**Background**
Small and medium fabrication shops weld steel frames, brackets and tanks in batches and can't find enough welders. They need a floor-mounted six-axis robot arm for MIG/MAG welding that carries its own wire feeder and torch. Controller and welding source stand apart.

**Goals**
- 300 arms a year.
- Payload 6 kg, centred up to 100 mm beyond the tool face and 50 mm off its axis.
- Reach at least 1,400 mm, from the main upright axis to the wrist centre.
- The arm sweeps at least 300° about its base, at 120°/s or more.
- The torch turns at least 300° each way about the tool axis.
- Repeatability ±0.1 mm.
- The torch cable is shorter than 1 m, so that soft wire feeds steadily.
- After a full-speed run into the end of travel of any of the first three axes, the arm works again within a shift, without being taken apart.
- Cost ex works below €6,000, without feeder and torch.

**Constraints**
- At most 210 kg complete, for a workshop hoist.
- Existing pedestals: four M16 bolts on a 264 mm square, and a 10 mm dowel 33 mm beside each of two opposite bolts.
- Tools bolt to the hole circle of ISO 9409-1-40-4-M6.
- Welding gear: a 5 kg wire feeder with Euro socket, a 350 A air-cooled torch, a 23 mm coaxial cable.
- Supply: 220 V drives, 2.5 kW in all.
- Surroundings: 0 to 45 °C, spatter, fume and grinding dust.
- Every axis holds its load when the power fails.

The maker is a mid-sized machine builder with its own turning, milling, grinding and sheet-metal shops. Within reach are suppliers of mouldings, forgings, extrusions, castings of every kind, gears, heat treatment, printed parts, weldments and catalogue drives.

## Design

**Reach and weight at full stretch**

1. **Links of 200, 565 and 786 mm.** The shoulder lies 200 mm ahead of the main axis, the elbow 565 mm further. The wrist centre is √(125² + 776²) = 786 mm from the elbow. Together they reach 1,551 mm. At the required 1,400 mm the elbow is still bent by some 55°, so the torch can be angled there.

2. **A single-sided upper arm.** A fork would need a second bearing in line at each joint and would close the end of the barrel where the motor goes in. One arm on one side leaves that end open. Each reducer's own main bearings carry the joint. A rod linkage that drives the elbow from the base would save weight aloft, but adds joints with play and limits folding.

3. **Drives sized by weight.** Weights and inertias are estimates, for the arm at full stretch with 6 kg.

| Axis | Needs | Drive gives, lasting |
|---|---|---|
| J1 | 65 kg m² to accelerate | 390 N m, 1,150 peak |
| J2 | 440 N m | 490 N m |
| J3 | 145 N m | 155 N m |
| J4 | 17 N m | 24 N m |
| J5 | 16 N m | 18 N m |
| J6 | 6 × 9.81 × 0.05 = 3 N m | 6 N m |

J1's peak brings the arm to 138°/s in about 0.14 s. J1's 4 N m motor on the shoulder would give 4 × 121 × 0.8 = 387 N m, too little, so J2 gets 6 N m in the same 110 mm frame. J1 to J3 have cycloidal reducers, which bear the shocks of the heavy joints. J4 and J5 share one size of hollow strain wave reducer, and J5 and J6 one 150 W motor. Shared sizes serve the cost aim.

4. **Iron below the elbow, aluminium beyond it.** J3 has 10 N m in hand, and each kilogram 0.6 m out takes 5.9 N m of that. So elbow housing, forearm, beam cover and wrist body are A356. Turret, swivel ring and upper arm are ductile iron, and the base is cast iron.

**Getting cables through six turning joints**

5. **A hollow main axis.** A motor on the axis would block the cables. J1's motor stands 85.5 mm behind it and drives a hollow reducer through 24 and 90 teeth, 122:1 in all. Five cables rise through a tube of 42 mm bore. A turn round the inside of the base takes up the twist.

6. **One loop at the shoulder.** The 16 mm harness for J3 to J6 runs from a clamp ring on the turret to a channel in the upper arm. The loop is 482 mm long; the shoulder's travel needs 449. A plate guards the channel. Four 6 mm leads go on through the hollow J4 drive.

7. **The torch cable goes through the wrist.** Hung outside, it would wind up as the torch turns. The tool flange therefore has a 25 mm bore, and a rotary coupling joins cable and torch. Both wrist motors sit back in the forearm and drive by belts. J6 goes on through mitre gears and a 16:64 spur pair, 16:1 in all. At J6's peak its belt pulls 14 / 16 / 0.0095 = 92 N before losses, of 9 mm × 20 N/mm = 180 N.

8. **The feeder rides on the elbow.** On the base or a stand it would need a cable well over a metre long. Here 615 mm is enough. The price is wrist travel, given in the check.

**Play at the wire**

9. **Backlash is taken out where it counts.** The J1 spur pair has 0.14 mm of play at 67.5 mm radius. Behind 32.54:1 that is 0.14 / 67.5 / 32.54 × 1,551 = 0.1 mm at full reach. J6's last stage has no such reduction behind it, so its gear is split and sprung with 3.2 N m, by a ring of 3.5 mm square wire. Round wire of that size would give 1.9 N m, less than the 3 N m of 6 kg held 50 mm off the axis. Square wire is 16 / (3π) = 1.7 times as stiff and takes no more room. Bores that set a gear mesh are held within 0.05 or 0.06 mm of each other.

**Running into the end of travel**

10. **Pins that bend.** A rigid stop would throw the rotor's energy through the reducer. J1, J2 and J3 each have a steel pin with a polyurethane buffer.
 - J1: soft S355, 20 mm, which yields at 345 MPa at that thickness. It bends at 20³/6 × 345 / 42 ≈ 11 kN.
 - J2: 42CrMo4, 20 mm, taken to yield at 750 MPa. It bends at 20³/6 × 750 / 31.5 ≈ 32 kN. The drive's peak plus weight puts (1,225 + 440) / 0.111 = 15 kN on it, which it bears elastically.
 - J3: the same steel, 16 mm, about 17 kN. With the upper arm upright, the forearm folds to 68° below level. Past that, the stop's buffer gives 1.8° and the pin 4.3° until it lies against its well. At 74° the forearm's roll axis is still 125 + 565 × cos 74° = 281 mm from the shoulder's. Beam and barrel need 155 + 101 = 256 mm, whichever way J4 is turned; a limit of 85° would leave 174.

J1's pin is held by one screw from above. The other two are drawn by threads in their heads. The arm stays together for all three.

**Making 300 a year**

- Large links: sand castings. Die-casting tools would not be repaid at 300 a year, and welded links would need jigs, stress relief and as much milling. The cost aim decides this. Sand casting asks for about 1° of draft, cores with openings, and milled seats.
- Gears: turned, hobbed, case-hardened, and ground in their bores and seats.
- Shafts, hubs, spacers and pins: turned, and ground where bearings or seals run.
- Panels, guard, motor plates and clamp lid: laser-cut, the guard also bent.
- Harness post, saddles and cable clamp: milled from block.
- Bought: motors, reducers, bearings, seals, belts, mitre gears, connectors, feeder and torch.
- Against dust: gaskets under the covers, and lip seals and O-rings round the grease.

**Assembly and service**

1. Press the dowels into the reducers of J1 to J4, and the J2 and J3 stop pins into the bare castings.
2. Join base, ring and turret upside down, then fit guard tube and J1 stop.
3. Add the J1 motor, then the J2 reducer and motor, then the upper arm.
4. Build the elbow with its J3 and J4 drives on a bench, thread its leads, and hoist it on.
5. Clamp the forearm in the J4 hub. Fit the J5 reducer, the wrist and its motors.
6. Fit the J5 belt before the J6 pulley, which covers its way.
7. Fit feeder, gland box and torch. Set J1 with a 6 mm pin and the other axes at their notches.

Belts and wrist plugs are reached under one cover with six screws.

**Check against the brief**

- Volume: to be tested. The processes are chosen for 300 a year.
- Payload: to be tested. By the estimates above every axis carries it, but J3 has only 7% in hand. If the weighed links take that up, it needs a stronger motor.
- Reach: met, 1,551 mm.
- Sweep and speed: met, 340° and 138°/s.
- Torch turn: met, 360° each way.
- Repeatability: to be tested. The J1 spur pair alone takes ±0.05 mm at full reach; the reducers' lost motion and the mitre gears' play have still to be added. J6's spring holds its gear free of play up to 3.2 N m, only 9% above the 2.94 N m of 6 kg at rest 50 mm off the axis. Starts and stops add torque, which must be worked out, and the spring stiffened to suit; the teeth wear somewhat faster for it.
- Torch cable: met, 615 mm.
- Crash: open, and to be tested. J1's swing of ½ × 65 × 2.41² = 189 J bends its pin by 189 / 11 = 17 mm with the drive cut, but by 189 / (11 − 1,150 / 172) = 44 mm under full drive, more than its 42 mm lever. The drive must cut out in time, or the pin be thicker. J2's and J3's energy is still to be worked out. At J3's folded end the forearm clears the shoulder barrel by some 24 mm even with the pin bent. The limit of 68° that this takes costs some folding.
- Cost: not costed; the parts list must be priced before release. Sand castings, shared drives and simple stops serve it.
- Mass: met on paper. The links add up to about 187 kg, 23 below the limit; to be weighed.
- Pedestal: met, 18 mm holes on a 264 mm square and 10 mm dowel holes 33 mm beside two opposite ones.
- Tool holes: met, four M6 on a 40 mm circle. The flange's rim is a 66 mm seal track, so tools that centre on the standard's 50 mm spigot don't fit.
- Welding gear: met for feeder, torch and cable. Wire conduit, gas and welding current hang from the cell's balancer, since the arm has no holder for them. Buyers without a balancer would need a bracket on the elbow; they are still to be asked.
- Supply: 220 V met. The motors add up to 4.25 kW, and J1 alone takes 1,150 × 2.41 rad/s = 2.8 kW before losses at the end of its fastest start. So the controller caps the draw of all drives together at 2.5 kW, which slows some quick moves; how much depends on the duty, to be tested.
- Temperature and dirt: to be tested, once the heating of the enclosed J4 to J6 motors at 45 °C is worked out.
- Holding without power: met on brake torque. J1 stands upright and carries no weight. J2 holds 8 × 121 = 968 N m, J3 3.2 × 81 = 259, J4 1.3 × 50 = 65, J5 0.48 × 52.4 = 25 and J6 0.48 × 16 = 7.7.

Two limits remain. With the torch cable fitted, the controller must hold J4 between −25° and +105° and J5 between 20° up and 60° down. Whether that suits the buyers' seams isn't known yet; if not, the cable needs a slack loop within its 1 m. And the stops bound single axes only, so the controller also checks all axes together and halts the arm before it meets the floor or itself.

design.py (build123d, millimetres) builds the pieces and their assembly, and ends with product, the parts list, where each made piece names the folder of its shop programs. Its other words: bodies: what moves as one, the first standing still; joins: how the copies of a body hold; joints: a tree, each at 0 in the pose drawn; after: joints that move first; flexible: thin and springy; stops: copies that meet at the end of a range; couples: gears, screws, belts and cables; followers: pushed along until they touch; springs: their two ends; cables: drawn only; order: each copy with the way it comes from, and how far; show: about six seconds of the product at work; stands: false if it is held, hung or bolted down; mounted: what a wall, door or bench holds; slack: loose by nature, but captive; in_place: wound, tied or threaded where it sits; yearly: how many are made in a year; spec: the ratings, loads, sizes and flows of such a product; drives: what moves each axis; tools: tool points with their payload; unit: two parts of one bought reducer or screw; tolerances: datums, sizes and fits that matter, by piece. Part 1 of 6:

FILE: design.py
"""Each link is drawn in its own frame: x forward, y to the robot's left, z up."""
import math
from functools import cache
from typing import NamedTuple

from build123d import *


# ---------------------------------------------------------------- axes and pose
SHOULDER_X, SHOULDER_Z = 200, 405  # J2, from J1 and from the floor
ARM_LENGTH = 565  # J2 to J3
TUBE_Z, WRIST_X = 125, 776  # J3 to J4, and along J4 to the wrist centre
SWIVEL, LEAN, DIP, ROLL, BEND = -52, 53.5, 0.5, 22.5, 32
ZERO_MARK = -48  # where J1 reads zero
J2_RANGE, J3_RANGE = (-70, 170), (-68, 90)  # the controller's limits, from upper arm upright and forearm level

# ---------------------------------------------------------------- workshop standards
PITCH = {3: 0.5, 4: 0.7, 5: 0.8, 6: 1, 8: 1.25, 10: 1.5, 12: 1.75, 14: 2}
CLEAR = {3: 3.4, 4: 4.5, 5: 5.5, 6: 6.6, 8: 9, 10: 11, 12: 13.5, 14: 15.5}
HEAD = {3: 5.5, 4: 7, 5: 8.5, 6: 10, 8: 13, 10: 16, 12: 18, 14: 21}
KEY_SIZE = {3: 2.5, 4: 3, 5: 4, 6: 5, 8: 6, 10: 8, 12: 10, 14: 12}
SINK = 2.24  # ISO 10642 head, in thread diameters
DRILL_POINT = 140
LEAD, EDGE_BREAK = 0.5, 0.3  # lead-in chamfer, and the break on cut edges that a hand meets
PLAY = 0.04  # round a pilot that slides into a turned or bored seat
MILLED_PLAY = 0.1  # the same for a register that is too large for the boring head and sets no gear mesh
SEAT_PLAY, CASE_PLAY = 0.02, 0.03  # in an H7 seat that centres a motor on its gear mesh, and in one that centres a cycloidal reducer
TIGHT, ROTOR_TIGHT = 0.01, 0.015  # of a ground k5 journal in its bearing, and of an m5 one
# A pin beside each pilot clocks the link, half in each part: in the iron castings a dowel that stands in a radial slot, in forearm and wrist a diamond pin.
DOWEL, SMALL_DOWEL = (6, 16), (4, 12)
DOWEL_SLOT = (DOWEL[0] + 2, DOWEL[0] + PLAY, DOWEL[1] / 2 + 1)  # length, width, depth
NOTCH_W, NOTCH_DEPTH, NOTCH_L = 2, 1.5, 8  # the pairs of zero marks across J2 to J6
SQUEEZE = 0.2  # of an O-ring's cord
GASKET_T, FOAM_T, FOAM_GAP = 1, 1.5, 1  # rubber sheet, which is squeezed like a cord, and sponge with the gap that it fills
GASKET_GAP = (1 - SQUEEZE) * GASKET_T
DRAFT = 1  # on cast walls
WAYS = {"+X": (1, 0, 0), "-X": (-1, 0, 0), "+Y": (0, 1, 0), "-Y": (0, -1, 0), "+Z": (0, 0, 1), "-Z": (0, 0, -1)}


def facing(way, x=0, y=0, z=0):
    """The plane through (x, y, z) that looks that way."""
    return Plane((x, y, z), (0, 1, 0) if "X" in way else (1, 0, 0), WAYS[way])


def polar(r, angle):
    return r * math.cos(math.radians(angle)), r * math.sin(math.radians(angle))


def ring(d, count, start=0):
    return [polar(d / 2, start + 360 * k / count) for k in range(count)]


def corners(x, y):
    return [(x, y), (-x, y), (-x, -y), (x, -y)]


class Holes(NamedTuple):
    """A hole pattern. kind: plain, reamed, tapped (depth is the thread's), or sunk (for a countersunk screw of that size)."""
    plane: Plane
    points: list
    size: float
    depth: float
    kind: str = "plain"
    through: bool = True
    counterbore: tuple = (0, 0)

    def seats(self, lift=0):
        """Where the screws' heads bear."""
        return [self.plane.location * Pos(x, y, lift - self.counterbore[1]) for x, y in self.points]


def tapped(plane, points, size, depth, through=False):
    return Holes(plane, points, size, depth, "tapped", through)


def clear(plane, points, size, depth, counterbore=(0, 0)):
    return Holes(plane, points, CLEAR[size], depth, counterbore=counterbore)


def dowel_hole(plane, dowel, through=0):
    """A reamed hole at the plane's origin: blind, or through so much."""
    return Holes(plane, [(0, 0)], dowel[0], through or dowel[1] / 2 + 1, "reamed", bool(through))


def dowel_slot(face, point):
    """Where a dowel's slot lies in a joint's face: it runs along the radius, so that the dowel never fights the pilot."""
    place = face.from_local_coords(point)
    return Plane(place, place - face.origin, face.z_dir)


class Notch(NamedTuple):
    """A zero mark in a joint's face, from that radius out to the edge. A 2 mm key drops into a joint's two marks at zero; the motor's encoder then gives the fine setting."""
    plane: Plane
    way: str
    r: float

    def at(self, along):
        return self.plane.origin + Vector(WAYS[self.way]) * (self.r + along)


class Bore(NamedTuple):
    """A stepped bore: (diameter, depth, lead-in) from the widest step down."""
    plane: Plane
    steps: list


def ring_step(o_ring, floor=0):
    """The step of a bore that squeezes an O-ring (bore, cord) against the face at that depth."""
    inside, cord = o_ring
    return inside + 2 * cord, floor + (1 - SQUEEZE) * cord, 0


def ring_seat(plane, o_ring, point=(0, 0)):
    return Bore(plane.shift_origin(plane.from_local_coords(point)), [ring_step(o_ring)])


class Reducer(NamedTuple):
    """A bought reducer, measured back from its output face."""
    output_d: float
    body_d: float
    flange_d: float
    nose: float
    flange_front: float
    flange_back: float
    length: float
    screw: int
    case_holes: list
    output_screw: int
    output_holes: list
    output_depth: float
    grease_ports: list = []
    dowel: tuple = ()
    pilot: tuple = ()


class Servo(NamedTuple):
    """A bought servo motor with brake and encoder, measured from its flange face."""
    frame: float
    pilot_d: float
    pilot_h: float
    hole_circle: float
    screw: int
    flange: float
    shaft_d: float
    shaft_l: float
    body: float
    length: float

    @property
    def holes(self):
        return ring(self.hole_circle, 4, 45)


class EndStop(NamedTuple):
    """A buffered pin beside a joint's barrel, at a radius and an angle in the barrel's face. A dog on the upper arm's hub meets it `overrun` degrees past each limit."""
    face: Plane
    r: float
    angle: float
    d: float
    buffer_l: float
    limits: tuple
    overrun: float

    @property
    def plane(self):
        """On the pin's axis, in the barrel's face; x runs outward."""
        return Plane(self.face.location * Rot(0, 0, self.angle) * Pos(self.r, 0))

    @property
    def ends(self):
        return self.limits[0] - self.overrun, self.limits[1] + self.overrun


def screw_groups(middle, outer, spread):
    return [(side * x, y) for side in (1, -1) for x, y in ((outer, spread), (middle, 0), (outer, -spread))]


# ---------------------------------------------------------------- bought drives
# Reducers: output, body and flange diameters; nose, flange and length; case screws; output screws; grease ports; dowel hole
J1_UNIT = Reducer(150, 182, 222, 12, 22, 42, 66, 10, ring(204, 8, 22.5), 10, ring(120, 8), 20, [polar(66, -112.5)], polar(60, 22.5))
J2_UNIT = Reducer(128, 156, 186, 12, 22, 44, 74, 8, ring(172, 12, 15), 14, screw_groups(44, 43, 28), 22, ring(98, 2, 90), (18, 32))
J3_UNIT = Reducer(90, 112, 138, 9, 18, 36, 58, 6, ring(126, 12, 15), 10, screw_groups(31, 27, 18), 17, ring(64, 2, 90), (12, 20), (99, 8))
WAVE_UNIT = Reducer(62, 78, 94, 3, 8, 18, 38, 4, ring(86, 8, 22.5), 4, ring(50, 6, 30), 10, [], (25, 0))
J1_MOTOR = Servo(110, 95, 4, 130, 8, 12, 19, 45, 108, 158)
J2_MOTOR = Servo(110, 95, 4, 130, 8, 12, 19, 45, 139, 190)
J3_MOTOR = Servo(80, 70, 3, 90, 5, 10, 19, 35, 107, 142)
J5_MOTOR = J6_MOTOR = Servo(40, 30, 2.5, 46, 3, 6, 8, 25, 100, 124)
# Ratios, keys, seals (inside, outside, width) and bearings
J1_RATIO, J2_RATIO, J3_RATIO, WAVE_RATIO = 32.54, 121, 81, 50
KEY_W, KEY_TOP, KEYWAY_TOP = 6, 12, 12.3  # DIN 6885 key on a 19 mm shaft
SMALL_KEY_W, SMALL_KEY_TOP, SMALL_KEYWAY_TOP = 3, 5.2, 5.4  # and on an 8 mm shaft
WAVE_HOLLOW, WAVE_INPUT_D, WAVE_REGISTER = 21, 35, (56, 2.5)
WAVE_BORE, WAVE_FLAT, WAVE_CUP = 26, 12.3, 20  # J4's wave generator sits on its motor's shaft; the floor of the flexspline's cup lies so far behind the output face
WAVE_NOSE, WAVE_INPUT_POINTS = 2, ring(28, 4, 45)  # J5's has a hollow shaft in two bearings of its own, which takes the pulley
WAVE_REAR_HOLES = ring(68, 4, 45)
INPUT_HUB_D, GREASE_PLUG_L = 32, 6
J2_SEAL, J3_SEAL, MOTOR_SEAL, NOSE_SEAL = (INPUT_HUB_D, 47, 7), (INPUT_HUB_D, 72, 8), (30, 40, 4), (24, 32, 4)
TUBE_SEAL = (50, 65, 8)
REAR_SEAL, FRONT_SEAL, CROSS_SEAL = (50, 58, 4), (66, 76, 6), (12, 19, 5)
SWIVEL_RING, CENTRE_RING, PORT_RING, LID_RING, DRIVE_RING, QUILL_RING = (52, 2.5), (25, 2.5), (8, 2.5), (67, 1.5), (58, 1.5), (29, 1.5)  # O-rings between faces: bore, cord
SMALL_BEARING, SMALL_FLANGE, FLANGE_BEARING = (10, 19, 5), (21, 1), (60, 78, 10)  # 6800, the flange of an F6800, 71812
DRIVE_BEARING, ROTOR_BEARING, GEAR_BEARING, PULLEY_BEARING = (30, 42, 7), (25, 37, 7), (10, 22, 6), (10, 15, 4)  # 6806, 6805, 6900, 6700
PRELOAD = 0.02  # by which the spacer between two outer rings is longer than that between the inner rings

# ---------------------------------------------------------------- base
FOOT, FOOT_H, FOOT_CORNER = 305, 22, 12
DRUM_R, DRUM_H = 147, 190
DRUM_WALL, DECK_T, DECK_BORE = 11, 21, 148
SPIGOT_D = DECK_BORE - 2 * MILLED_PLAY
BOX_W, BOX_H, BOX_Y, BOX_ROUND = 164, 160, 166, 2  # connector box
# The two panels on the connector box and the battery board behind the upper one
PLUG_Z, DOOR_Z = 52, 121
WINDOWS = [(PLUG_Z, 120, 44), (DOOR_Z, 120, 52)]
PANEL = (160, 66, 4)
PANEL_POINTS, PANEL_WASHER = corners(71, 24), (5.3, 10, FOAM_GAP)  # washers in the sponge gasket's holes bear the screws
PANEL_Y = BOX_Y + FOAM_GAP
PLUG_CUTOUT, PLUG_POINTS = (86, 35), corners(51.5, 16)  # panel cut-out of a size 16B heavy connector
BOARD, BOARD_POINTS, BOARD_PLUG_X, STANDOFF_H = (110, 46, 1.6), corners(50, 18), 38, 8
CELL_X, CELL_Y, CELL_PEGS = 14, 9.5, [(-2.75, -6), (-49.25, 6)]  # AA holders (Keystone 2460)
RING_CIRCLE, RING_SCREWS = 232, 8
ANCHORS = Holes(facing("+Z", z=FOOT_H), corners(132, 132), 18, FOOT_H)
FOOT_DOWELS = Holes(facing("-Z"), [(-132, 99), (132, -99)], 10, FOOT_H, "reamed")
# Seat and screws of the swivel ring, and the panels' screws
DECK_SEAT = Bore(facing("+Z", z=DRUM_H), [(DECK_BORE, DECK_T, LEAD)])
DECK_TAPS = tapped(DECK_SEAT.plane, ring(RING_CIRCLE, RING_SCREWS, ZERO_MARK), 12, DECK_T, True)
RING_DOWEL_ANGLE = 180 / RING_SCREWS
DECK_DOWEL = dowel_hole(facing("+Z", *polar(RING_CIRCLE / 2, ZERO_MARK + RING_DOWEL_ANGLE), DRUM_H), DOWEL)
PANEL_TAPS = [tapped(facing("+Y", y=BOX_Y, z=z), PANEL_POINTS, 5, 11) for z in (PLUG_Z, DOOR_Z)]
EARTH_LUG_T, EARTH_LUG_END = 0.8, (8.1, 0, 12)
EARTH_TAP, EARTH_SPOT_D = tapped(facing("-Z", -40, 88, DRUM_H - DECK_T + 2), [(0, 0)], 6, 11), 20  # under the deck, on bare metal
DRAIN = Holes(facing("-Y", y=-DRUM_R - 1, z=28), [(0, 0)], 5, 17)
PANEL_HOLES = clear(facing("+Z", z=PANEL[2]), PANEL_POINTS, 5, PANEL[2])
PLUG_TAPS = tapped(PANEL_HOLES.plane, PLUG_POINTS, 4, PANEL[2], True)
STANDOFF_HOLES = Holes(PANEL_HOLES.plane, BOARD_POINTS, 4.2, PANEL[2])

RING_R, RING_TOP, RING_SPIGOT = 150, 218, 10
J1_FACE = 208
BLOCK_R, BLOCK_W, BLOCK_H, ZERO_R = 177, 24, 22, 170  # the block marks zero, and is the swivel's end stop
# Seats and screws of the reducer's output and of the guard tube for the cables
RING_SEAT = Bore(facing("+Z", z=RING_TOP), [(J1_UNIT.output_d + MILLED_PLAY, RING_TOP - J1_FACE, LEAD), ring_step(SWIVEL_RING, RING_TOP - J1_FACE), (TUBE_SEAL[0], RING_TOP - DRUM_H + RING_SPIGOT, 0)])
RING_HOLES = clear(RING_SEAT.plane, ring(RING_CIRCLE, RING_SCREWS), 12, RING_TOP - DRUM_H, (20, 13))
RING_UNDERSIDE = facing("-Z", z=DRUM_H - RING_SPIGOT)
J1_OUTPUT_HOLES = clear(RING_UNDERSIDE, J1_UNIT.output_holes, 10, J1_FACE - DRUM_H + RING_SPIGOT)
RING_DOWEL_SLOT = dowel_slot(facing("-Z", z=DRUM_H), polar(RING_CIRCLE / 2, -RING_DOWEL_ANGLE))
(J1_PORT,), J1_PIN = [(x, -y) for x, y in J1_UNIT.grease_ports], (J1_UNIT.dowel[0], -J1_UNIT.dowel[1])  # the carrier lies face down
J1_DOWEL_SLOT = dowel_slot(facing("+Z", z=J1_FACE), J1_PIN)
# Old grease leaves the carrier's port by a passage to a plug in the ring's rim, behind the robot.
J1_DRAIN_Z, J1_DRAIN_WAY = 199, Vector(J1_PORT).normalized()
J1_DRAIN_SEAT = ring_seat(facing("+Z", z=J1_FACE), PORT_RING, J1_PORT)
J1_DRAIN_PORT = Holes(J1_DRAIN_SEAT.plane, [(0, 0)], 6, J1_FACE - J1_DRAIN_Z, through=False)
J1_DRAIN = tapped(Plane(J1_DRAIN_WAY * (RING_R + 0.5) + Vector(0, 0, J1_DRAIN_Z), (0, 0, 1), J1_DRAIN_WAY), [(0, 0)], 10, 14)
J1_DRAIN_PASSAGE = Holes(J1_DRAIN.plane, [(0, 0)], J1_DRAIN.size - PITCH[J1_DRAIN.size], RING_R - math.hypot(*J1_PORT) + 4, through=False)
BLOCK_HOLE = Holes(facing("+Z", z=DRUM_H + BLOCK_H), [(ZERO_R, 0)], 6, BLOCK_H, "reamed")  # takes the pin that sets zero
GUARD_RING_SEAT = ring_seat(RING_UNDERSIDE, SWIVEL_RING)
GUARD_POINTS = ring(68, 4, 45)
GUARD_TAPS = tapped(RING_UNDERSIDE, GUARD_POINTS, 5, 10)
J1_GUARD = [(21, 0, 1), (41, 0, LEAD), (41, 5, LEAD), (25 - PLAY / 2, 5), (25 - PLAY / 2, 159, 1), (21, 159, 1)]
J1_GUARD_HOLES = clear(facing("-Z"), GUARD_POINTS, 5, 5)

# ---------------------------------------------------------------- turret
DISC_Z, DISC_R, HUMP_TOP = 219, 155, 330
HUMP = [(0, DISC_Z), (DISC_R, DISC_Z), (DISC_R, 240, 6), (135, 242, 12), (102, 325, 12), (0, 327)]
HUMP_ROOM = [(0, DISC_Z), (109, DISC_Z), (109, 247, 3), (88, 247, 3), (88, 280, 8), (78, 306, 8), (22, 306, 3), (22, HUMP_TOP), (0, HUMP_TOP)]
BARREL_R, BARREL_NEAR, BARREL_FAR, BARREL_BLEND = 100.5, -72, 75, 8
WEB_OUT, WEB_IN, WEB_ROUND, WEB_BLEND, TOWER_WALL, POCKET_FLOOR = 62, 49, 4, 12, 12, 245
WEB_EDGE = [(135, 226), (162, 277), (240, 323)]
TOWER_BACK = [(134, 462), (26, 305)]
EYE_X, EYE_Y, EYE_Z, EYE_PAD = 119, -41, 506, (104, 222, 31)
LUG_R, LUG_W, LUG_H, LUG_ROUND = 188, 68, 20, 5
MOTOR_PAD_R, MOTOR_PAD_FRONT, MOTOR_PAD_W = 151, 36, 120
POST_X, POST_Y, POST_Z, POST_TURN, POST = -72, -96, 290, 30, (30, 24, 56)
POST_PAD, POST_NOTCH, POST_CORNER = (-103, -46, -113), (-50, -78, 9), 3
J1_MODULE, J1_PINION_TEETH, J1_GEAR_TEETH = 1.5, 24, 90
J1_OFFSET = J1_MODULE * (J1_PINION_TEETH + J1_GEAR_TEETH) / 2
J2_FACE, J2_MOTOR_Y, J2_POCKET_R, J2_SPOT_D = -82, 16, 88, 160
# Seats and screws of the swivel and shoulder drives
J1_SEAT = Bore(facing("-Z", z=DISC_Z), [(J1_UNIT.flange_d + 2, J1_FACE + J1_UNIT.flange_back - DISC_Z, 0), (J1_UNIT.body_d + CASE_PLAY, J1_FACE + J1_UNIT.length + 2 - DISC_Z, 1)])
J1_TAPS = tapped(J1_SEAT.plane.offset(-J1_SEAT.steps[0][1]), J1_UNIT.case_holes, 10, 18)
ZERO_HOLE = Holes(J1_SEAT.plane, [(ZERO_R, 0)], 6, LUG_H + 2, "reamed")
DISC_TOOLING = Holes(J1_SEAT.plane, [polar(146, angle) for angle in (-146, -60, 146)], 6, 26, "reamed")  # locate and clamp the casting
TUBE_SEAT = Bore(facing("+Z", z=HUMP_TOP), [(TUBE_SEAL[1], TUBE_SEAL[2] + 1, LEAD), (53, 24, 0)])
J1_MOTOR_SEAT = Bore(facing("+Z", -J1_OFFSET, 0, HUMP_TOP), [(J1_MOTOR.pilot_d + SEAT_PLAY, J1_MOTOR.pilot_h + LEAD, LEAD), ring_step(SWIVEL_RING, J1_MOTOR.pilot_h), (44, 55, 0)])
J1_MOTOR_TAPS = tapped(J1_MOTOR_SEAT.plane, J1_MOTOR.holes, 8, 15)
EYE_TAP = tapped(facing("+Z", EYE_X, EYE_Y, EYE_Z), [(0, 0)], 12, 24)
POST_TAP = tapped(facing("+Z", POST_X, POST_Y, POST_Z), [(0, 0)], 8, 15)
FILL_TAPS = tapped(facing("+Z", z=HUMP_TOP), [(-14, -54), (-14, 54)], 6, 24, True)  # grease filler and vent, with room for a 15 mm coupler
J2_SEAT = Bore(facing("-Y", SHOULDER_X, BARREL_NEAR, SHOULDER_Z), [(J2_UNIT.flange_d + 1, J2_FACE + J2_UNIT.flange_back - BARREL_NEAR, 0), (J2_UNIT.body_d + CASE_PLAY, J2_FACE + J2_UNIT.length + 2 - BARREL_NEAR, 1)])
J2_TAPS = tapped(J2_SEAT.plane.offset(-J2_SEAT.steps[0][1]), J2_UNIT.case_holes, 8, 16)
J2_MOTOR_SEAT = Bore(facing("+Y", SHOULDER_X, J2_MOTOR_Y, SHOULDER_Z), [(J2_MOTOR.pilot_d + SEAT_PLAY, 5, LEAD), (J2_SEAL[1], 13, LEAD), (36, 22, 0)])
J2_MOTOR_TAPS = tapped(J2_MOTOR_SEAT.plane, J2_MOTOR.holes, 8, 15)
J2_TURRET_MARK = Notch(J2_SEAT.plane, "-Z", 96)

STOP_R, STOP_Z, STOP_LUG_W, STOP_LUG_H, STOP_D, STOP_FOOT = 172, 245, 44, 35, 20, DRUM_H + 2
STOP_SEAT = Holes(facing("-Z", -STOP_R, 0, STOP_Z), [(0, 0)], STOP_D, 25, "reamed", False)
STOP_HOLE, STOP_SPOT_D = clear(facing("+Z", -STOP_R, 0, STOP_Z + STOP_LUG_H - 1.5), [(0, 0)], 8, STOP_LUG_H - 1.5 - STOP_SEAT.depth), 18
STOP_L, STOP_HEAD, BUFFER = STOP_Z + STOP_SEAT.depth - STOP_FOOT, (24, 2), (STOP_D - 0.4, 30, 20)
STOP_PIN = [(0, 0), (STOP_HEAD[0] / 2, 0, LEAD), (STOP_HEAD[0] / 2, STOP_HEAD[1]), ((STOP_D - PLAY) / 2, STOP_HEAD[1]), ((STOP_D - PLAY) / 2, STOP_L, 1), (0, STOP_L)]
STOP_TAP = tapped(facing("+Z", z=STOP_L), [(0, 0)], 8, 15)
# The clamp that turns the cables with the turret
# Its lid squeezes the rubber insert by 2 mm, which closes the insert's ways on the cables.
CLAMP, CLAMP_CORNER, CLAMP_POINTS, CLAMP_LID_T, CLAMP_MOUTH = (58, 88, 24), 8, [(0, 38), (0, -38)], 3, 42
INSERT_D, INSERT_L, INSERT_PROUD = 48, 16, 2
CLAMP_SEAT = Bore(facing("+Z", z=CLAMP[2]), [(INSERT_D, INSERT_L, LEAD), (CLAMP_MOUTH, INSERT_L + 2, 0)])
CLAMP_RECESS = Bore(facing("-Z"), [(TUBE_SEAL[0] + 2, CLAMP[2] - INSERT_L - 2, 0)])
CLAMP_HOLES = clear(CLAMP_SEAT.plane, CLAMP_POINTS, 5, CLAMP[2])
CLAMP_LID_HOLES = clear(facing("+Z", z=CLAMP_LID_T), CLAMP_POINTS, 5, CLAMP_LID_T)
CLAMP_TAPS = tapped(TUBE_SEAT.plane, CLAMP_POINTS, 5, 12)

# The spur stage between the swivel motor and the reducer's hollow input
J1_INPUT_D, J1_INPUT_TOP, J1_INPUT_POINTS = 78, 280, ring(67, 6)
J1_GEAR_Z, J1_GEAR_W, J1_GEAR_BORE = 278, 16, 53  # the bore clears the guard tube, and leaves the webs beside the counterbores a tough core under their case
J1_GEAR = [(J1_GEAR_BORE / 2, 2, LEAD), (J1_INPUT_D / 2, 2), (J1_INPUT_D / 2, 0, LEAD), (J1_MODULE * (J1_GEAR_TEETH / 2 + 1), 0), (J1_MODULE * (J1_GEAR_TEETH / 2 + 1), J1_GEAR_W), (J1_GEAR_BORE / 2, J1_GEAR_W, LEAD)]
J1_GEAR_HOLES = clear(facing("+Z", z=J1_GEAR_W), J1_INPUT_POINTS, 5, J1_GEAR_W - 2, (9.5, 6))
J1_PINION_Z, J1_PINION_W, J1_PINION_L = 277, 18, 36
J1_BACKLASH, J6_BACKLASH = 0.07, 0.08  # off each gear's teeth; J1's pair runs free with 0.19 of centre error and J6's with 0.22, whose play is taken up by the split gear
PINION_SET = tapped(facing("+Y", 0, 16, (J1_PINION_W + J1_PINION_L) / 2), [(0, 0)], 5, 7.2, True)
J1_PINION = [(J1_MODULE * (J1_PINION_TEETH / 2 + 1), 0), (J1_MODULE * (J1_PINION_TEETH / 2 + 1), J1_PINION_W), (16, J1_PINION_W), (16, J1_PINION_L, LEAD), (9.5, J1_PINION_L, LEAD), (9.5, 0, LEAD)]
# Screws of the harness post and its guide ring
POST_HOLE = clear(facing("+Z", z=POST[2]), [(0, 0)], 8, POST[2], (14, 28))
GUIDE_POINTS = [(9, 8.5), (-9, -8.5)]
POST_TAPS = tapped(POST_HOLE.plane, GUIDE_POINTS, 3, 10)
GUIDE_H, GUIDE_R, GUIDE_SECTION = 26, 19, 11
# The ring is slit behind the upper arm, and a screw draws it shut on a rubber ball that holds the harness at a slant.
BALL_D, BALL_L, BALL_SLANT, EAR_ANGLE, EAR_R, EAR_T, EAR_GAP = 32, 22, 35, 50, 29, 6, 2
EARS = Plane((0, 0, GUIDE_H)).location * Rot(0, -EAR_ANGLE, 0)
EAR_HOLE = clear(Plane(EARS * Pos(EAR_R, 0, EAR_GAP / 2 + EAR_T)), [(0, 0)], 4, EAR_T)
EAR_TAP = tapped(Plane(EARS * Pos(EAR_R, 0, -EAR_GAP / 2)), [(0, 0)], 4, EAR_T, True)
HARNESS_D, LEAD_D, SENSOR_LEAD_D = 16, 6, 3  # the 50-core harness of J3 to J6, a motor's power or signal lead, and the collision sensor's pair

# ---------------------------------------------------------------- upper arm
HUB_R, TOP_HUB_R, WAIST = 94, 73, 64
HUB_BLEND, TOP_BLEND, ARM_EDGE = 400, 600, 9
HUB_Y, TOP_HUB_Y, ARM_PARTING = -73, -71, -68
BOW_R, BOW_Y, BOW_Z = 950, -179, 250
INNER_Y, INNER_Z = -117, 285
CHANNEL_W, CHANNEL_DEPTH, CHANNEL_FLARE, CHANNEL_EDGE, CHANNEL_RIM = 66, 25, 40, 14, 4
RECESS_R, RECESS_Y, TOP_RECESS_R, TOP_RECESS_Y, SPOT_DEPTH, SPOT_MARGIN = 68, -114, 47, -90, 2, 6
ARM_WALL, ARM_ROOM, CORE_HOLES_Z, CORE_PLUG_D = 9, (140, 465), (200, 415), 40
J3_FACE = -78
# Seats of the two reducers' outputs
J2_PILOT = Bore(facing("+Y", y=HUB_Y), [(J2_UNIT.output_d + MILLED_PLAY, HUB_Y - J2_FACE, LEAD)])
J3_PILOT = Bore(facing("+Y", y=TOP_HUB_Y, z=ARM_LENGTH), [(J3_UNIT.output_d + PLAY, TOP_HUB_Y - J3_FACE, LEAD)])
J2_OUTPUT_HOLES = clear(facing("-Y", y=RECESS_Y), J2_UNIT.output_holes, 14, J2_FACE - RECESS_Y)
J3_OUTPUT_HOLES = clear(facing("-Y", y=TOP_RECESS_Y, z=ARM_LENGTH), J3_UNIT.output_holes, 10, J3_FACE - TOP_RECESS_Y)
J2_GREASE = tapped(J2_OUTPUT_HOLES.plane, J2_UNIT.grease_ports, 6, J2_FACE - RECESS_Y, True)
J3_GREASE = tapped(J3_OUTPUT_HOLES.plane, J3_UNIT.grease_ports, 6, J3_FACE - TOP_RECESS_Y, True)
ARM_MARKS = [Notch(J2_PILOT.plane, "-Z", HUB_R - 3.5), Notch(J3_PILOT.plane, "+X", TOP_HUB_R - 3.5)]
OUTPUT_FACES = [(facing("+Y", y=J2_FACE), J2_UNIT), (facing("+Y", y=J3_FACE, z=ARM_LENGTH), J3_UNIT)]
ARM_DOWEL_SLOTS = [dowel_slot(face, (reducer.dowel[0], -reducer.dowel[1])) for face, reducer in OUTPUT_FACES]
CENTRE_RING_SEATS = [ring_seat(face, CENTRE_RING) for face, _ in OUTPUT_FACES]
PORT_RING_SEATS = [ring_seat(face, PORT_RING, port) for face, reducer in OUTPUT_FACES for port in reducer.grease_ports]
# The plugged openings of the arm's hollow
CORE_SEATS = [Bore(facing("+Y", y=-100, z=z), [(CORE_PLUG_D, depth, 0)]) for z, depth in zip(CORE_HOLES_Z, (19, 15))]
CORE_VENTS = Holes(facing("-Y", y=BOW_Y + 20), [(0, z) for z in CORE_HOLES_Z], 8, 32)  # also clamp the casting
SADDLE, SADDLE_Y, SADDLES_Z, SADDLE_GROOVE = (36, 20, 46), -147.5, (165, 335), 19.5
# The saddles that clamp the harness behind the guard plate, and the arm's earth screw between them, on bare metal.
SADDLE_POINTS, SADDLE_CORNER, SADDLE_SLOT = [(12.5, 0), (-12.5, 0)], 4, HARNESS_D - 0.5
SADDLE_EDGE, SADDLE_PAD = 1, (15, SADDLE[1], 5)  # the rubber pad on which the saddle presses the harness
HARNESS_Y = SADDLE_Y - SADDLE_GROOVE + SADDLE_SLOT / 2
SADDLE_SEAT = (SADDLE[0] + 6, SADDLE[1] + 6, 6)
SADDLE_TAPS = [tapped(facing("-Y", y=SADDLE_Y, z=z), SADDLE_POINTS, 4, 9, True) for z in SADDLES_Z]
SADDLE_HOLES = clear(facing("+Z", z=SADDLE[2]), SADDLE_POINTS, 4, SADDLE[2], (8, 23))
ARM_EARTH_TAP = tapped(facing("-Y", 19, BOW_Y + CHANNEL_DEPTH + SPOT_DEPTH, BOW_Z), [(0, 0)], 6, ARM_WALL, True)
PLATE_Y, PLATE_T, PLATE_W, PLATE_Z, PLATE_CORNER = -197, 3, 124, (158, 396), 14
FLANGE_X, FLANGE_Y, FLANGE_CORNER, BEND_R = PLATE_T - PLATE_W / 2, -140, 5, PLATE_T  # the plate's flange
FLANGE_INSET = PLATE_CORNER - math.sqrt(PLATE_CORNER ** 2 - (PLATE_CORNER - BEND_R - PLATE_T) ** 2)
FLANGE_Z = (PLATE_Z[0] + FLANGE_INSET, PLATE_Z[1] - FLANGE_INSET)
LAND_Y, LAND_CORNER = FLANGE_Y + 2, 6
LAND_Z = (PLATE_Z[0] - LAND_CORNER, PLATE_Z[1] + LAND_CORNER)
PLATE_POINTS = [(-150, 215), (-150, 325)]
PLATE_TAPS = tapped(facing("-X", x=FLANGE_X), [(y, -z) for y, z in PLATE_POINTS], 6, 12)
GUARD_PLATE_HOLES = clear(PLATE_TAPS.plane.offset(PLATE_T), PLATE_TAPS.points, 6, PLATE_T)

# ---------------------------------------------------------------- elbow
TUBE_R, TUBE_WALL, TUBE_END, TUBE_TAIL, TAIL_R, TAPER_X = 52.5, 6, 412, -330, 41, 240
ELBOW_R, ELBOW_NEAR, ELBOW_FAR, J3_MOTOR_Y, J3_POCKET_R, J3_SPOT_D = 79, -70, 60, 0, 68, 118
NECK_BLEND, GUSSET_T, GUSSET_ROUND, GUSSET_BLEND = 24, 24, 6, 10
GUSSET_REAR, GUSSET_FRONT = (-318, 91, 78), (222, 100, 74)  # x and z in the tube, and the radius at which it meets the barrel
GLAND_X, GLAND_Y, GLAND_BOX, GLAND_WINDOW = -247, -84, (96, 66, 9), (74, 44, 3)
GLAND_POINTS = corners(39, 25)
GLAND_T, GLAND_NECK_D, GLAND_BORE, GLAND_L, GLAND_BLEND = 6, 48, 40, 41, 4
PADS_X, PAD, PAD_Z = (-137, 169, 394), (28, 20), 186
SPACERS_X, SPACER_Z = (-20, 25), 171
J4_FACE, J4_COLLAR = TUBE_END + 3, 34
# Seats and screws of the elbow and roll drives
# The reducer's rear pilot, the seal and the motor's pilot have one bored axis; the case's body only carries its O-ring.
J3_FLOOR = J3_FACE + J3_UNIT.length + 2 - ELBOW_NEAR
J3_SEAT = Bore(facing("-Y", y=ELBOW_NEAR), [(J3_UNIT.flange_d + 1, J3_FACE + J3_UNIT.flange_back - ELBOW_NEAR, 0), (J3_UNIT.body_d + MILLED_PLAY, J3_FLOOR - J3_UNIT.pilot[1] - 1, 1),
                                            (J3_UNIT.pilot[0] + CASE_PLAY, J3_FLOOR, LEAD), (J3_SEAL[1], J3_FLOOR + J3_SEAL[2] + 1, LEAD), (J3_MOTOR.pilot_d + SEAT_PLAY, J3_MOTOR_Y - ELBOW_NEAR, 0)])
J3_TAPS = tapped(J3_SEAT.plane.offset(-J3_SEAT.steps[0][1]), J3_UNIT.case_holes, 6, 14)
J3_MOTOR_SEAT = Bore(facing("+Y", y=J3_MOTOR_Y), [(J3_MOTOR.pilot_d + SEAT_PLAY, J3_MOTOR.pilot_h, LEAD)])
J3_MOTOR_TAPS = tapped(J3_MOTOR_SEAT.plane, J3_MOTOR.holes, 5, 12)
J4_SEAT = Bore(facing("+X", TUBE_END, 0, TUBE_Z), [(WAVE_UNIT.flange_d + 1, TUBE_END - J4_FACE + WAVE_UNIT.flange_back, 0), (WAVE_UNIT.body_d + PLAY, 47, LEAD)])
J4_TAPS = tapped(J4_SEAT.plane.offset(-J4_SEAT.steps[0][1]), WAVE_UNIT.case_holes, 4, 12)
J3_ELBOW_MARK, J4_ELBOW_MARK = Notch(J3_SEAT.plane, "+X", ELBOW_R - 5.5), Notch(J4_SEAT.plane, "-Z", TUBE_R - 3)
GLAND_TAPS = tapped(facing("-Y", GLAND_X, GLAND_Y, TUBE_Z), GLAND_POINTS, 4, 10)
FEEDER_PAD_TAPS = tapped(facing("+Z", z=PAD_Z), [(PADS_X[0], 0)], 6, 26, True)
SPARE_PAD_TAPS = tapped(FEEDER_PAD_TAPS.plane, [(x, 0) for x in PADS_X[1:]], 5, 7)
SPACER_TAPS = tapped(facing("+Z", z=SPACER_Z), [(x, 0) for x in SPACERS_X], 6, 10, True)
LEAD_OUT, GROMMET_WAYS = Holes(facing("+Y", -105, 43.5, TUBE_Z), [(0, 0)], 20, 6), [(LEAD_D, 3.8, 2), (LEAD_D, -3.8, 2), (SENSOR_LEAD_D, 0, -5)]  # for the leads of the elbow motor and the collision sensor
# The clip that holds the four wrist leads on a boss opposite the gland's window
CLIP_TAP, CLIP_BOSS_D = tapped(facing("-Y", -222, 24, TUBE_Z - 15), [(0, 0)], 5, 10), 14
CLIP_D, CLIP_W, CLIP_T, CLIP_REACH, CLIP_LIFT = 14.5, 12, 2, 17, 9
TIE_HOLES = Holes(facing("-Y", y=-GUSSET_T / 2), [(-122, 0), (-160, 45)], 8, GUSSET_T)  # for the leads' ties
LEAD_SPOT_D, SPACER_SPOT_D = 25, 16
GLAND_HOLES = clear(facing("+Z", z=GLAND_T), GLAND_POINTS, 4, GLAND_T, (7.5, 2))
GLAND_SEAT = Bore(facing("-Z"), [(GLAND_BORE + 2, 16, LEAD)])
# Each motor has a 4-pole power plug and, apart from it, a 9-pole plug for brake and encoder
POWER_PLUG, SIGNAL_PLUG, SENSOR_PLUG, PLUG_NOSE, PLUG_L, PLUG_LATCH = (10, 10), (14, 14), (6, 10), 10, 12, (4, 0.6)
SOCKET_BLOCK = (72, 42, 14)  # where the leads of J5, J6, J4, J3 and the collision sensor plug into the harness; the latches face outward
SOCKET_FACE = facing("-Z", z=-SOCKET_BLOCK[2]).location
POWER_SOCKETS = [SOCKET_FACE * Pos(14 * k - 28, 10) for k in range(4)]
SIGNAL_SOCKETS = [SOCKET_FACE * Pos(17 * k - 25.5, -8) * Rot(0, 0, 180) for k in range(4)]
SENSOR_SOCKET = SOCKET_FACE * Pos(28, 10)

# The roll drive: a frameless motor on a hollow shaft, in a housing that is centred in the reducer's register
# The reducer's grease stays between a seal in the housing's nose, one on the shaft's nose and an O-ring. The wave generator is pressed against a shoulder of the shaft, on the bench.
STATOR, STATOR_Z, END_TURNS, MAGNET_RING = (37, 60, 20), 18, (39, 57, 6), (30, 36.2, 22)  # inside, outside, length
DRIVE_D, DRIVE_L, DRIVE_SPIGOT, SHIELD_T, WEB_BORE, SHOULDER_BORE, ROTOR_COLLAR_D, ROTOR_SHOULDER_D = 77, 49, 2, 10, 37, 33, 32.5, 28.5
DRIVE_BEARING_Z, BRAKE_Z, BRAKE, ENCODER = 4, DRIVE_L + SHIELD_T, (33, 60, 18), (33, 60, 10)
DRIVE_FLOOR, ROTOR_Z, ROTOR_END, JOURNAL_END = DRIVE_BEARING_Z + DRIVE_BEARING[2], STATOR_Z - 1, BRAKE_Z + BRAKE[2] + ENCODER[2], DRIVE_L + ROTOR_BEARING[2]
GENERATOR_Z, NOSE_SEAT = (WAVE_CUP + 0.5 - WAVE_UNIT.length, -WAVE_REGISTER[1]), NOSE_SEAL[2] + 2
ROTOR_NOSE, MOTOR_SEAL_Z = WAVE_CUP - WAVE_UNIT.length - NOSE_SEAT + 0.8, MOTOR_SEAL[2] - DRIVE_SPIGOT + 0.5
DRIVE_SPIGOT_R, STATOR_SEAT_R, ROTOR_END_R = (WAVE_REGISTER[0] - SEAT_PLAY) / 2, (STATOR[1] + PLAY) / 2, (ROTOR_BEARING[0] - PLAY) / 2
NOSE_R, GENERATOR_SEAT_R, DRIVE_JOURNAL_R, ROTOR_JOURNAL_R = NOSE_SEAL[0] / 2, *((d + ROTOR_TIGHT) / 2 for d in (WAVE_BORE, DRIVE_BEARING[0], ROTOR_BEARING[0]))
J4_HOUSING = [(WEB_BORE / 2, MOTOR_SEAL_Z), (MOTOR_SEAL[1] / 2, MOTOR_SEAL_Z), (MOTOR_SEAL[1] / 2, -DRIVE_SPIGOT, LEAD), (DRIVE_SPIGOT_R, -DRIVE_SPIGOT, LEAD), (DRIVE_SPIGOT_R, 0), (DRIVE_D / 2, 0, LEAD),
              (DRIVE_D / 2, DRIVE_L, LEAD), (STATOR_SEAT_R, DRIVE_L, LEAD), (STATOR_SEAT_R, STATOR_Z), (STATOR[1] / 2 - 1, STATOR_Z), (STATOR[1] / 2 - 1, DRIVE_FLOOR), (DRIVE_BEARING[1] / 2, DRIVE_FLOOR, LEAD),
              (DRIVE_BEARING[1] / 2, DRIVE_BEARING_Z), (WEB_BORE / 2, DRIVE_BEARING_Z)]
BEARING_FLOAT = 0.2  # behind the rear bearing
J4_SHIELD = [(ROTOR_BEARING[1] / 2, -3, LEAD), (STATOR[1] / 2, -3, LEAD), (STATOR[1] / 2, 0), (DRIVE_D / 2, 0, LEAD), (DRIVE_D / 2, SHIELD_T, LEAD), (SHOULDER_BORE / 2, SHIELD_T, 0.3),
             (SHOULDER_BORE / 2, ROTOR_BEARING[2] + BEARING_FLOAT), (ROTOR_BEARING[1] / 2, ROTOR_BEARING[2] + BEARING_FLOAT)]
J4_SHAFT = [(WAVE_HOLLOW / 2, ROTOR_NOSE, 0.3), (NOSE_R, ROTOR_NOSE, LEAD), (NOSE_R, GENERATOR_Z[0]), (GENERATOR_SEAT_R, GENERATOR_Z[0], 0.3), (GENERATOR_SEAT_R, GENERATOR_Z[1]), (DRIVE_JOURNAL_R, GENERATOR_Z[1], LEAD),
            (DRIVE_JOURNAL_R, DRIVE_FLOOR), (ROTOR_COLLAR_D / 2, DRIVE_FLOOR), (ROTOR_COLLAR_D / 2, ROTOR_Z), ((MAGNET_RING[0] - PLAY) / 2, ROTOR_Z), ((MAGNET_RING[0] - PLAY) / 2, ROTOR_Z + MAGNET_RING[2] + 1, LEAD),
            (ROTOR_SHOULDER_D / 2, ROTOR_Z + MAGNET_RING[2] + 1), (ROTOR_SHOULDER_D / 2, DRIVE_L), (ROTOR_JOURNAL_R, DRIVE_L), (ROTOR_JOURNAL_R, JOURNAL_END - 0.5), (ROTOR_END_R, JOURNAL_END),
            (ROTOR_END_R, ROTOR_END, LEAD), (WAVE_HOLLOW / 2, ROTOR_END, LEAD)]
END_FLAT = 11.9
ROTOR_FLATS = [(ROTOR_NOSE, GENERATOR_Z[1] - 0.5, WAVE_FLAT), (ROTOR_END, BRAKE_Z, END_FLAT)]  # for the wave generator, and for brake and encoder
BRAKE_COLLAR, ENCODER_COLLAR = BRAKE_Z + 1 - JOURNAL_END, 2  # the brake's hub stops on the rear bearing, the encoder's ring on that hub
DRIVE_HOLES = clear(facing("+Z", z=DRIVE_L), WAVE_REAR_HOLES, 4, DRIVE_L)
SHIELD_HOLES, BRAKE_POINTS = clear(facing("+Z", z=SHIELD_T), WAVE_REAR_HOLES, 4, SHIELD_T), ring(52, 3, -90)
BRAKE_TAPS = tapped(SHIELD_HOLES.plane, BRAKE_POINTS, 3, 8.5)
STATOR_LEAD_HOLE = Holes(SHIELD_HOLES.plane, [(0, STATOR[1] / 2)], 12, SHIELD_T + 3)

# The hub on the roll reducer's output is slit on its far side, and two screws draw it shut on the forearm's spigot.
HUB_L, HUB_FLOOR, HUB_BORE = 36, 10, 78
SLIT_W, SLIT_Z, SLIT_X, SLIT_SCREWS = 1.5, HUB_FLOOR + 0.5, 8, [(45.5, 18.5), (45.5, 29.5)]

J4_GUARD, J4_GUARD_SEAT, J4_GUARD_PRESS, J4_MOUTH = (18, 20, 138), 19.5, 0.06, 0.25  # the tube that keeps the wrist leads off the motor's shaft; it is pressed flush into the hub
J4_TUBE = [(J4_GUARD[0] / 2, 0, J4_MOUTH), (J4_GUARD[1] / 2, 0, LEAD), (J4_GUARD[1] / 2, J4_GUARD[2] - HUB_FLOOR + 2), ((J4_GUARD_SEAT + J4_GUARD_PRESS) / 2, J4_GUARD[2] - HUB_FLOOR + 2),
           ((J4_GUARD_SEAT + J4_GUARD_PRESS) / 2, J4_GUARD[2], J4_MOUTH), (J4_GUARD[0] / 2, J4_GUARD[2], J4_MOUTH)]
J4_HUB = [(J4_GUARD_SEAT / 2, 2, 0.3), ((WAVE_UNIT.output_d + PLAY) / 2, 2), ((WAVE_UNIT.output_d + PLAY) / 2, 0, LEAD), (TUBE_R, 0, LEAD), (TUBE_R, HUB_L, LEAD), (HUB_BORE / 2, HUB_L, LEAD), (HUB_BORE / 2, HUB_FLOOR), (J4_GUARD_SEAT / 2, HUB_FLOOR)]
J4_OUTPUT_HOLES = clear(facing("+Z", z=HUB_FLOOR), WAVE_UNIT.output_holes, 4, HUB_FLOOR - 2)
J4_OUTPUT_DOWEL = dowel_hole(facing("-Z", *WAVE_UNIT.dowel, 2), SMALL_DOWEL, HUB_FLOOR - 2)
SLIT_EAR, SLIT_LAND_AT, SLIT_LAND = 11, (51, 24), (20, 20, 4.5)  # the pocket in which the screws' heads sink
SLIT_HOLES = clear(facing("-Y", y=-SLIT_EAR), SLIT_SCREWS, 5, SLIT_EAR - SLIT_W / 2)
SLIT_TAPS = tapped(facing("-Y", y=SLIT_W / 2), SLIT_SCREWS, 5, 15)
HUB_DOWEL_R = 46
HUB_DOWEL, J4_HUB_MARK = dowel_hole(facing("+Z", -HUB_DOWEL_R, 0, HUB_L), SMALL_DOWEL), Notch(facing("-Z"), "-Y", TUBE_R - 3)
KEEPER_ANGLE, KEEPER_Z = 135, 22  # a set screw that reaches into the spigot, so that it can't leave a slackened hub
KEEPER_TAP = tapped(Plane((*polar(TUBE_R, KEEPER_ANGLE), KEEPER_Z), (0, 0, 1), (*polar(1, KEEPER_ANGLE), 0)), [(0, 0)], 5, TUBE_R - HUB_BORE / 2 + 0.5, True)
HUB_GASKET = (62, HUB_BORE - 1)  # sponge ring under the spigot's end, which shuts the slit off from the forearm
# The wrist leads twist between the elbow's clip and a clamp on the hub's floor, whose cup squeezes a rubber insert by 1 mm
LEAD_WAYS, LEAD_INSERT, LEAD_CLAMP_D, LEAD_CLAMP_H, LEAD_MOUTH, LEAD_CLAMP_POINTS = corners(3.3, 3.3), (24, 11), 40, 13, 19, ring(32, 2, 90)
LEAD_CLAMP = [(LEAD_INSERT[0] / 2, 0, LEAD), (LEAD_CLAMP_D / 2, 0, LEAD), (LEAD_CLAMP_D / 2, LEAD_CLAMP_H, LEAD), (LEAD_MOUTH / 2, LEAD_CLAMP_H, 1.5), (LEAD_MOUTH / 2, LEAD_INSERT[1] - 1), (LEAD_INSERT[0] / 2, LEAD_INSERT[1] - 1)]
LEAD_CLAMP_HOLES = clear(facing("+Z", z=LEAD_CLAMP_H), LEAD_CLAMP_POINTS, 4, LEAD_CLAMP_H)
LEAD_CLAMP_TAPS = tapped(J4_OUTPUT_HOLES.plane, LEAD_CLAMP_POINTS, 4, HUB_FLOOR - 2, True)

# ---------------------------------------------------------------- end stops of shoulder and elbow
# The dog squeezes the buffer until it lands on the pin's head. In a crash the pin bends in the well round it
J2_STOP = EndStop(J2_SEAT.plane, r=111, angle=-120, d=20, buffer_l=12, limits=J2_RANGE, overrun=2)
J3_STOP = EndStop(J3_SEAT.plane, r=88, angle=180, d=16, buffer_l=10, limits=J3_RANGE, overrun=0.5)
BUFFER_WALL, BUFFER_TRAVEL, BUFFER_GRIP = 5, 2, 0.4
END_PIN_HEAD, END_PIN_PRESS, PULLER_DEPTH = 3, 0.02, 12
END_WELL_ROOM, END_WELL_DEPTH, END_SEAT_DEPTH, END_VENT_D = 4, 18, 58, 8  # depths from the barrel's face
# The pins' bosses: the turret's lies in the tower's pocket, the elbow's on the rear gusset.
END_BOSS_W, END_BOSS_ROUND, END_BOSS_EDGE, J2_BOSS_Y, J3_BOSS_Y = 42, 18, 3, -6, -60
J2_STOP_SEAT, J3_STOP_SEAT = (Bore(stop.plane, [(stop.d + 2 * END_WELL_ROOM, END_WELL_DEPTH, 0), (stop.d, END_SEAT_DEPTH, LEAD)]) for stop in (J2_STOP, J3_STOP))
J2_STOP_VENT = Holes(J2_STOP.plane.offset(-END_SEAT_DEPTH), [(0, 0)], END_VENT_D, J2_BOSS_Y - BARREL_NEAR - END_SEAT_DEPTH)
J3_STOP_VENT = Holes(J3_STOP.plane.offset(-END_SEAT_DEPTH), [(0, 0)], END_VENT_D, GUSSET_T / 2 + 2 - ELBOW_NEAR - END_SEAT_DEPTH)
J2_PULLER_TAP, J3_PULLER_TAP = (tapped(facing("-Z"), [(0, 0)], size, PULLER_DEPTH) for size in (10, 8))
# The dogs are cast on the arm's hubs, and their striking faces are milled. For each hub: stop, face, radius, the dogs' width at the tip, and the y at which each ends.
J2_DOGS, J3_DOGS = (J2_STOP, J2_PILOT.plane, HUB_R, 18, (-103, -106)), (J3_STOP, J3_PILOT.plane, TOP_HUB_R, 14, (-86, -104))
DOG_OVERLAP, DOG_ROOT, DOG_SLOPE, DOG_ROUND, DOG_EDGE = 7, 20, 30, 4, 2  # the tip reaches past the pin's axis, the root into the hub
DOG_STOCK, DOG_CUT, DOG_CUT_DEPTH = 2, (36, 12), 17

# ---------------------------------------------------------------- forearm
STUB_X = TUBE_END + 1 + HUB_L - WRIST_X
STUB_D, SPIGOT_L, SPIGOT_BORE, STUB_WALL = HUB_BORE - MILLED_PLAY, 25, 60, 10
DOME_X = -238
BEAM_R, BEAM_X, BEAM_IN, BEAM_OUT, BEAM_WALL = 55, -260, -80, -126, 6
STEP_OVER = [(-96, -314, -146, 54.6), (-80, -314, -166, 54.5), (-66, -313, -183, 54), (-45, -311, -188, 53.2), (-22, -308, -187.5, 52.5), (0, -304, -187, 52)]  # y, rear, front, half height
COVER_H, COVER_EDGE, COVER_WALL = 18, 12, 3.5
COVER_POINTS = [(49, 0), (-50, 49), (-210, 49), (BEAM_X - 49, 0), (-210, -49), (-50, -49)]
# The bend reducer and the two wrist motors inside the beam
J5_FACE, J5_WALL_Y = -77, -108
WRIST_MOTORS = [(-226.5, -102), (-279, -114)]  # x and y of the flanges of J5 and J6, set by belts of 582 and 711 mm
SLOT_POINTS, LEDGE_D = [(8, 35), (8, -35)], 12
MOTOR_PLATE, MOTOR_PLATE_T = [(-21, -21), (0, -40), (17, -40), (21, -21), (21, 21), (17, 40), (0, 40), (-21, 21)], 4
J5_SEAT = Bore(facing("+Y", y=BEAM_IN), [(WAVE_UNIT.flange_d + 1, BEAM_IN - J5_FACE + WAVE_UNIT.flange_back, 0), (WAVE_UNIT.body_d + PLAY, BEAM_IN - J5_WALL_Y, LEAD)])
J5_TAPS = tapped(J5_SEAT.plane.offset(-J5_SEAT.steps[0][1]), WAVE_UNIT.case_holes, 4, 13, True)
COVER_TAPS = tapped(facing("-Y", y=BEAM_OUT), COVER_POINTS, 4, 10)
LEDGE_TAPS = [tapped(facing("-Y", x, y), SLOT_POINTS, 4, 10) for x, y in WRIST_MOTORS]
KEEPER_HOLE = clear(Plane((STUB_X - HUB_L + KEEPER_Z, *polar(HUB_BORE / 2, KEEPER_ANGLE)), (1, 0, 0), (0, *polar(1, KEEPER_ANGLE))), [(0, 0)], 5, (HUB_BORE - SPIGOT_BORE) / 2 + 0.5)
STUB_DOWEL, J5_BEAM_MARK = dowel_hole(facing("-X", STUB_X, -HUB_DOWEL_R), SMALL_DOWEL), Notch(J5_SEAT.plane, "+X", BEAM_R - 5.5)
COVER_HOLES = clear(facing("+Z", z=COVER_H), COVER_POINTS, 4, COVER_H, (7.5, 12))
PLATE_MOTOR_TAPS = tapped(facing("+Z", z=MOTOR_PLATE_T), J5_MOTOR.holes, 3, MOTOR_PLATE_T, True)
# The wrist motors' flying leads plug into a block on the beam's floor, between the belts' runs, where the cover's opening shows it.
JUNCTION, JUNCTION_X, JUNCTION_Y, JUNCTION_FOOT, JUNCTION_BOSS_D = (66, 22, 21), -112, -91, (86, 10, 3), 12
JUNCTION_TAPS = tapped(facing("-Y", JUNCTION_X, JUNCTION_Y), [(38, 0), (-38, 0)], 4, 6)
JUNCTION_SOCKETS = [facing("-Y", x, (PLUG_L - JUNCTION[1]) / 2, 9).location for x in (-25, -9.5, 6, 22.5)]  # power and signals of J5, then of J6
OUTLET = (18, 7, 9)  # width and height of the leads' outlet on a wrist motor, and how far it reaches along the stator

BELT_PITCH, BELT_T, PITCH_LINE = 3, 1.3, 0.38  # 3GT, which bears 20 N a millimetre of width
GROOVE_W, GROOVE_DEPTH, GROOVE_FLARE = 2, 1.14, 15
J5_TEETH, J6_TEETH = (42, 44), (20, 80)
J5_BELT_Y, J6_BELT_Y, J5_BELT_W, J6_BELT_W = -120.5, -133, 6, 9
J5_FACE_W, J6_FACE_W = J5_BELT_W + 1, J6_BELT_W + 1


def tip_r(teeth):
    return round(teeth * BELT_PITCH / math.pi / 2 - PITCH_LINE, 2)


def belt_face(teeth, width, side):
    """The outline of a pulley's teeth, with a flange on that side."""
    r, half = tip_r(teeth), side * width / 2
    return [(r, -half), (r, half), (r + 2, half), (r + 2, half + 1.5 * side)][::side]


# Pulleys: z = 0 in the middle of the belt, +z toward the cover.
J5_MOTOR_PULLEY = [(4, -12, 0.3), (8, -12, LEAD), (8, -3.5), *belt_face(J5_TEETH[0], J5_FACE_W, 1), (4, 5, 0.3)]
J5_PULLEY = [(11, -3.5), ((WAVE_INPUT_D + SEAT_PLAY) / 2, -3.5), ((WAVE_INPUT_D + SEAT_PLAY) / 2, -5, 0.3), *belt_face(J5_TEETH[1], J5_FACE_W, -1), (WAVE_INPUT_D / 2, 3.5, 0.3), (WAVE_INPUT_D / 2, 0.5), (11, 0.5)]
J6_MOTOR_PULLEY = [(4, -14, 0.3), (8, -14, LEAD), (8, -6.5), *belt_face(J6_TEETH[0], J6_FACE_W, -1), (4, 5, 0.3)]
J6_HUB_Z = (-8.5, 1)
J6_PULLEY = [(5, J6_HUB_Z[0]), (5.8, J6_HUB_Z[0]), (5.8, -8), (11, -8, 0.3), (11, -5), *belt_face(J6_TEETH[1], J6_FACE_W, 1), (9, 6.5, 0.3), (9, J6_HUB_Z[1]), (5, J6_HUB_Z[1], 0.3)]
# The motors' pulleys are keyed; a set screw beside the key keeps each in line with its belt.
J5_MOTOR_SET = tapped(facing("+Y", 0, 8, -8), [(0, 0)], 3, 4.6, True)
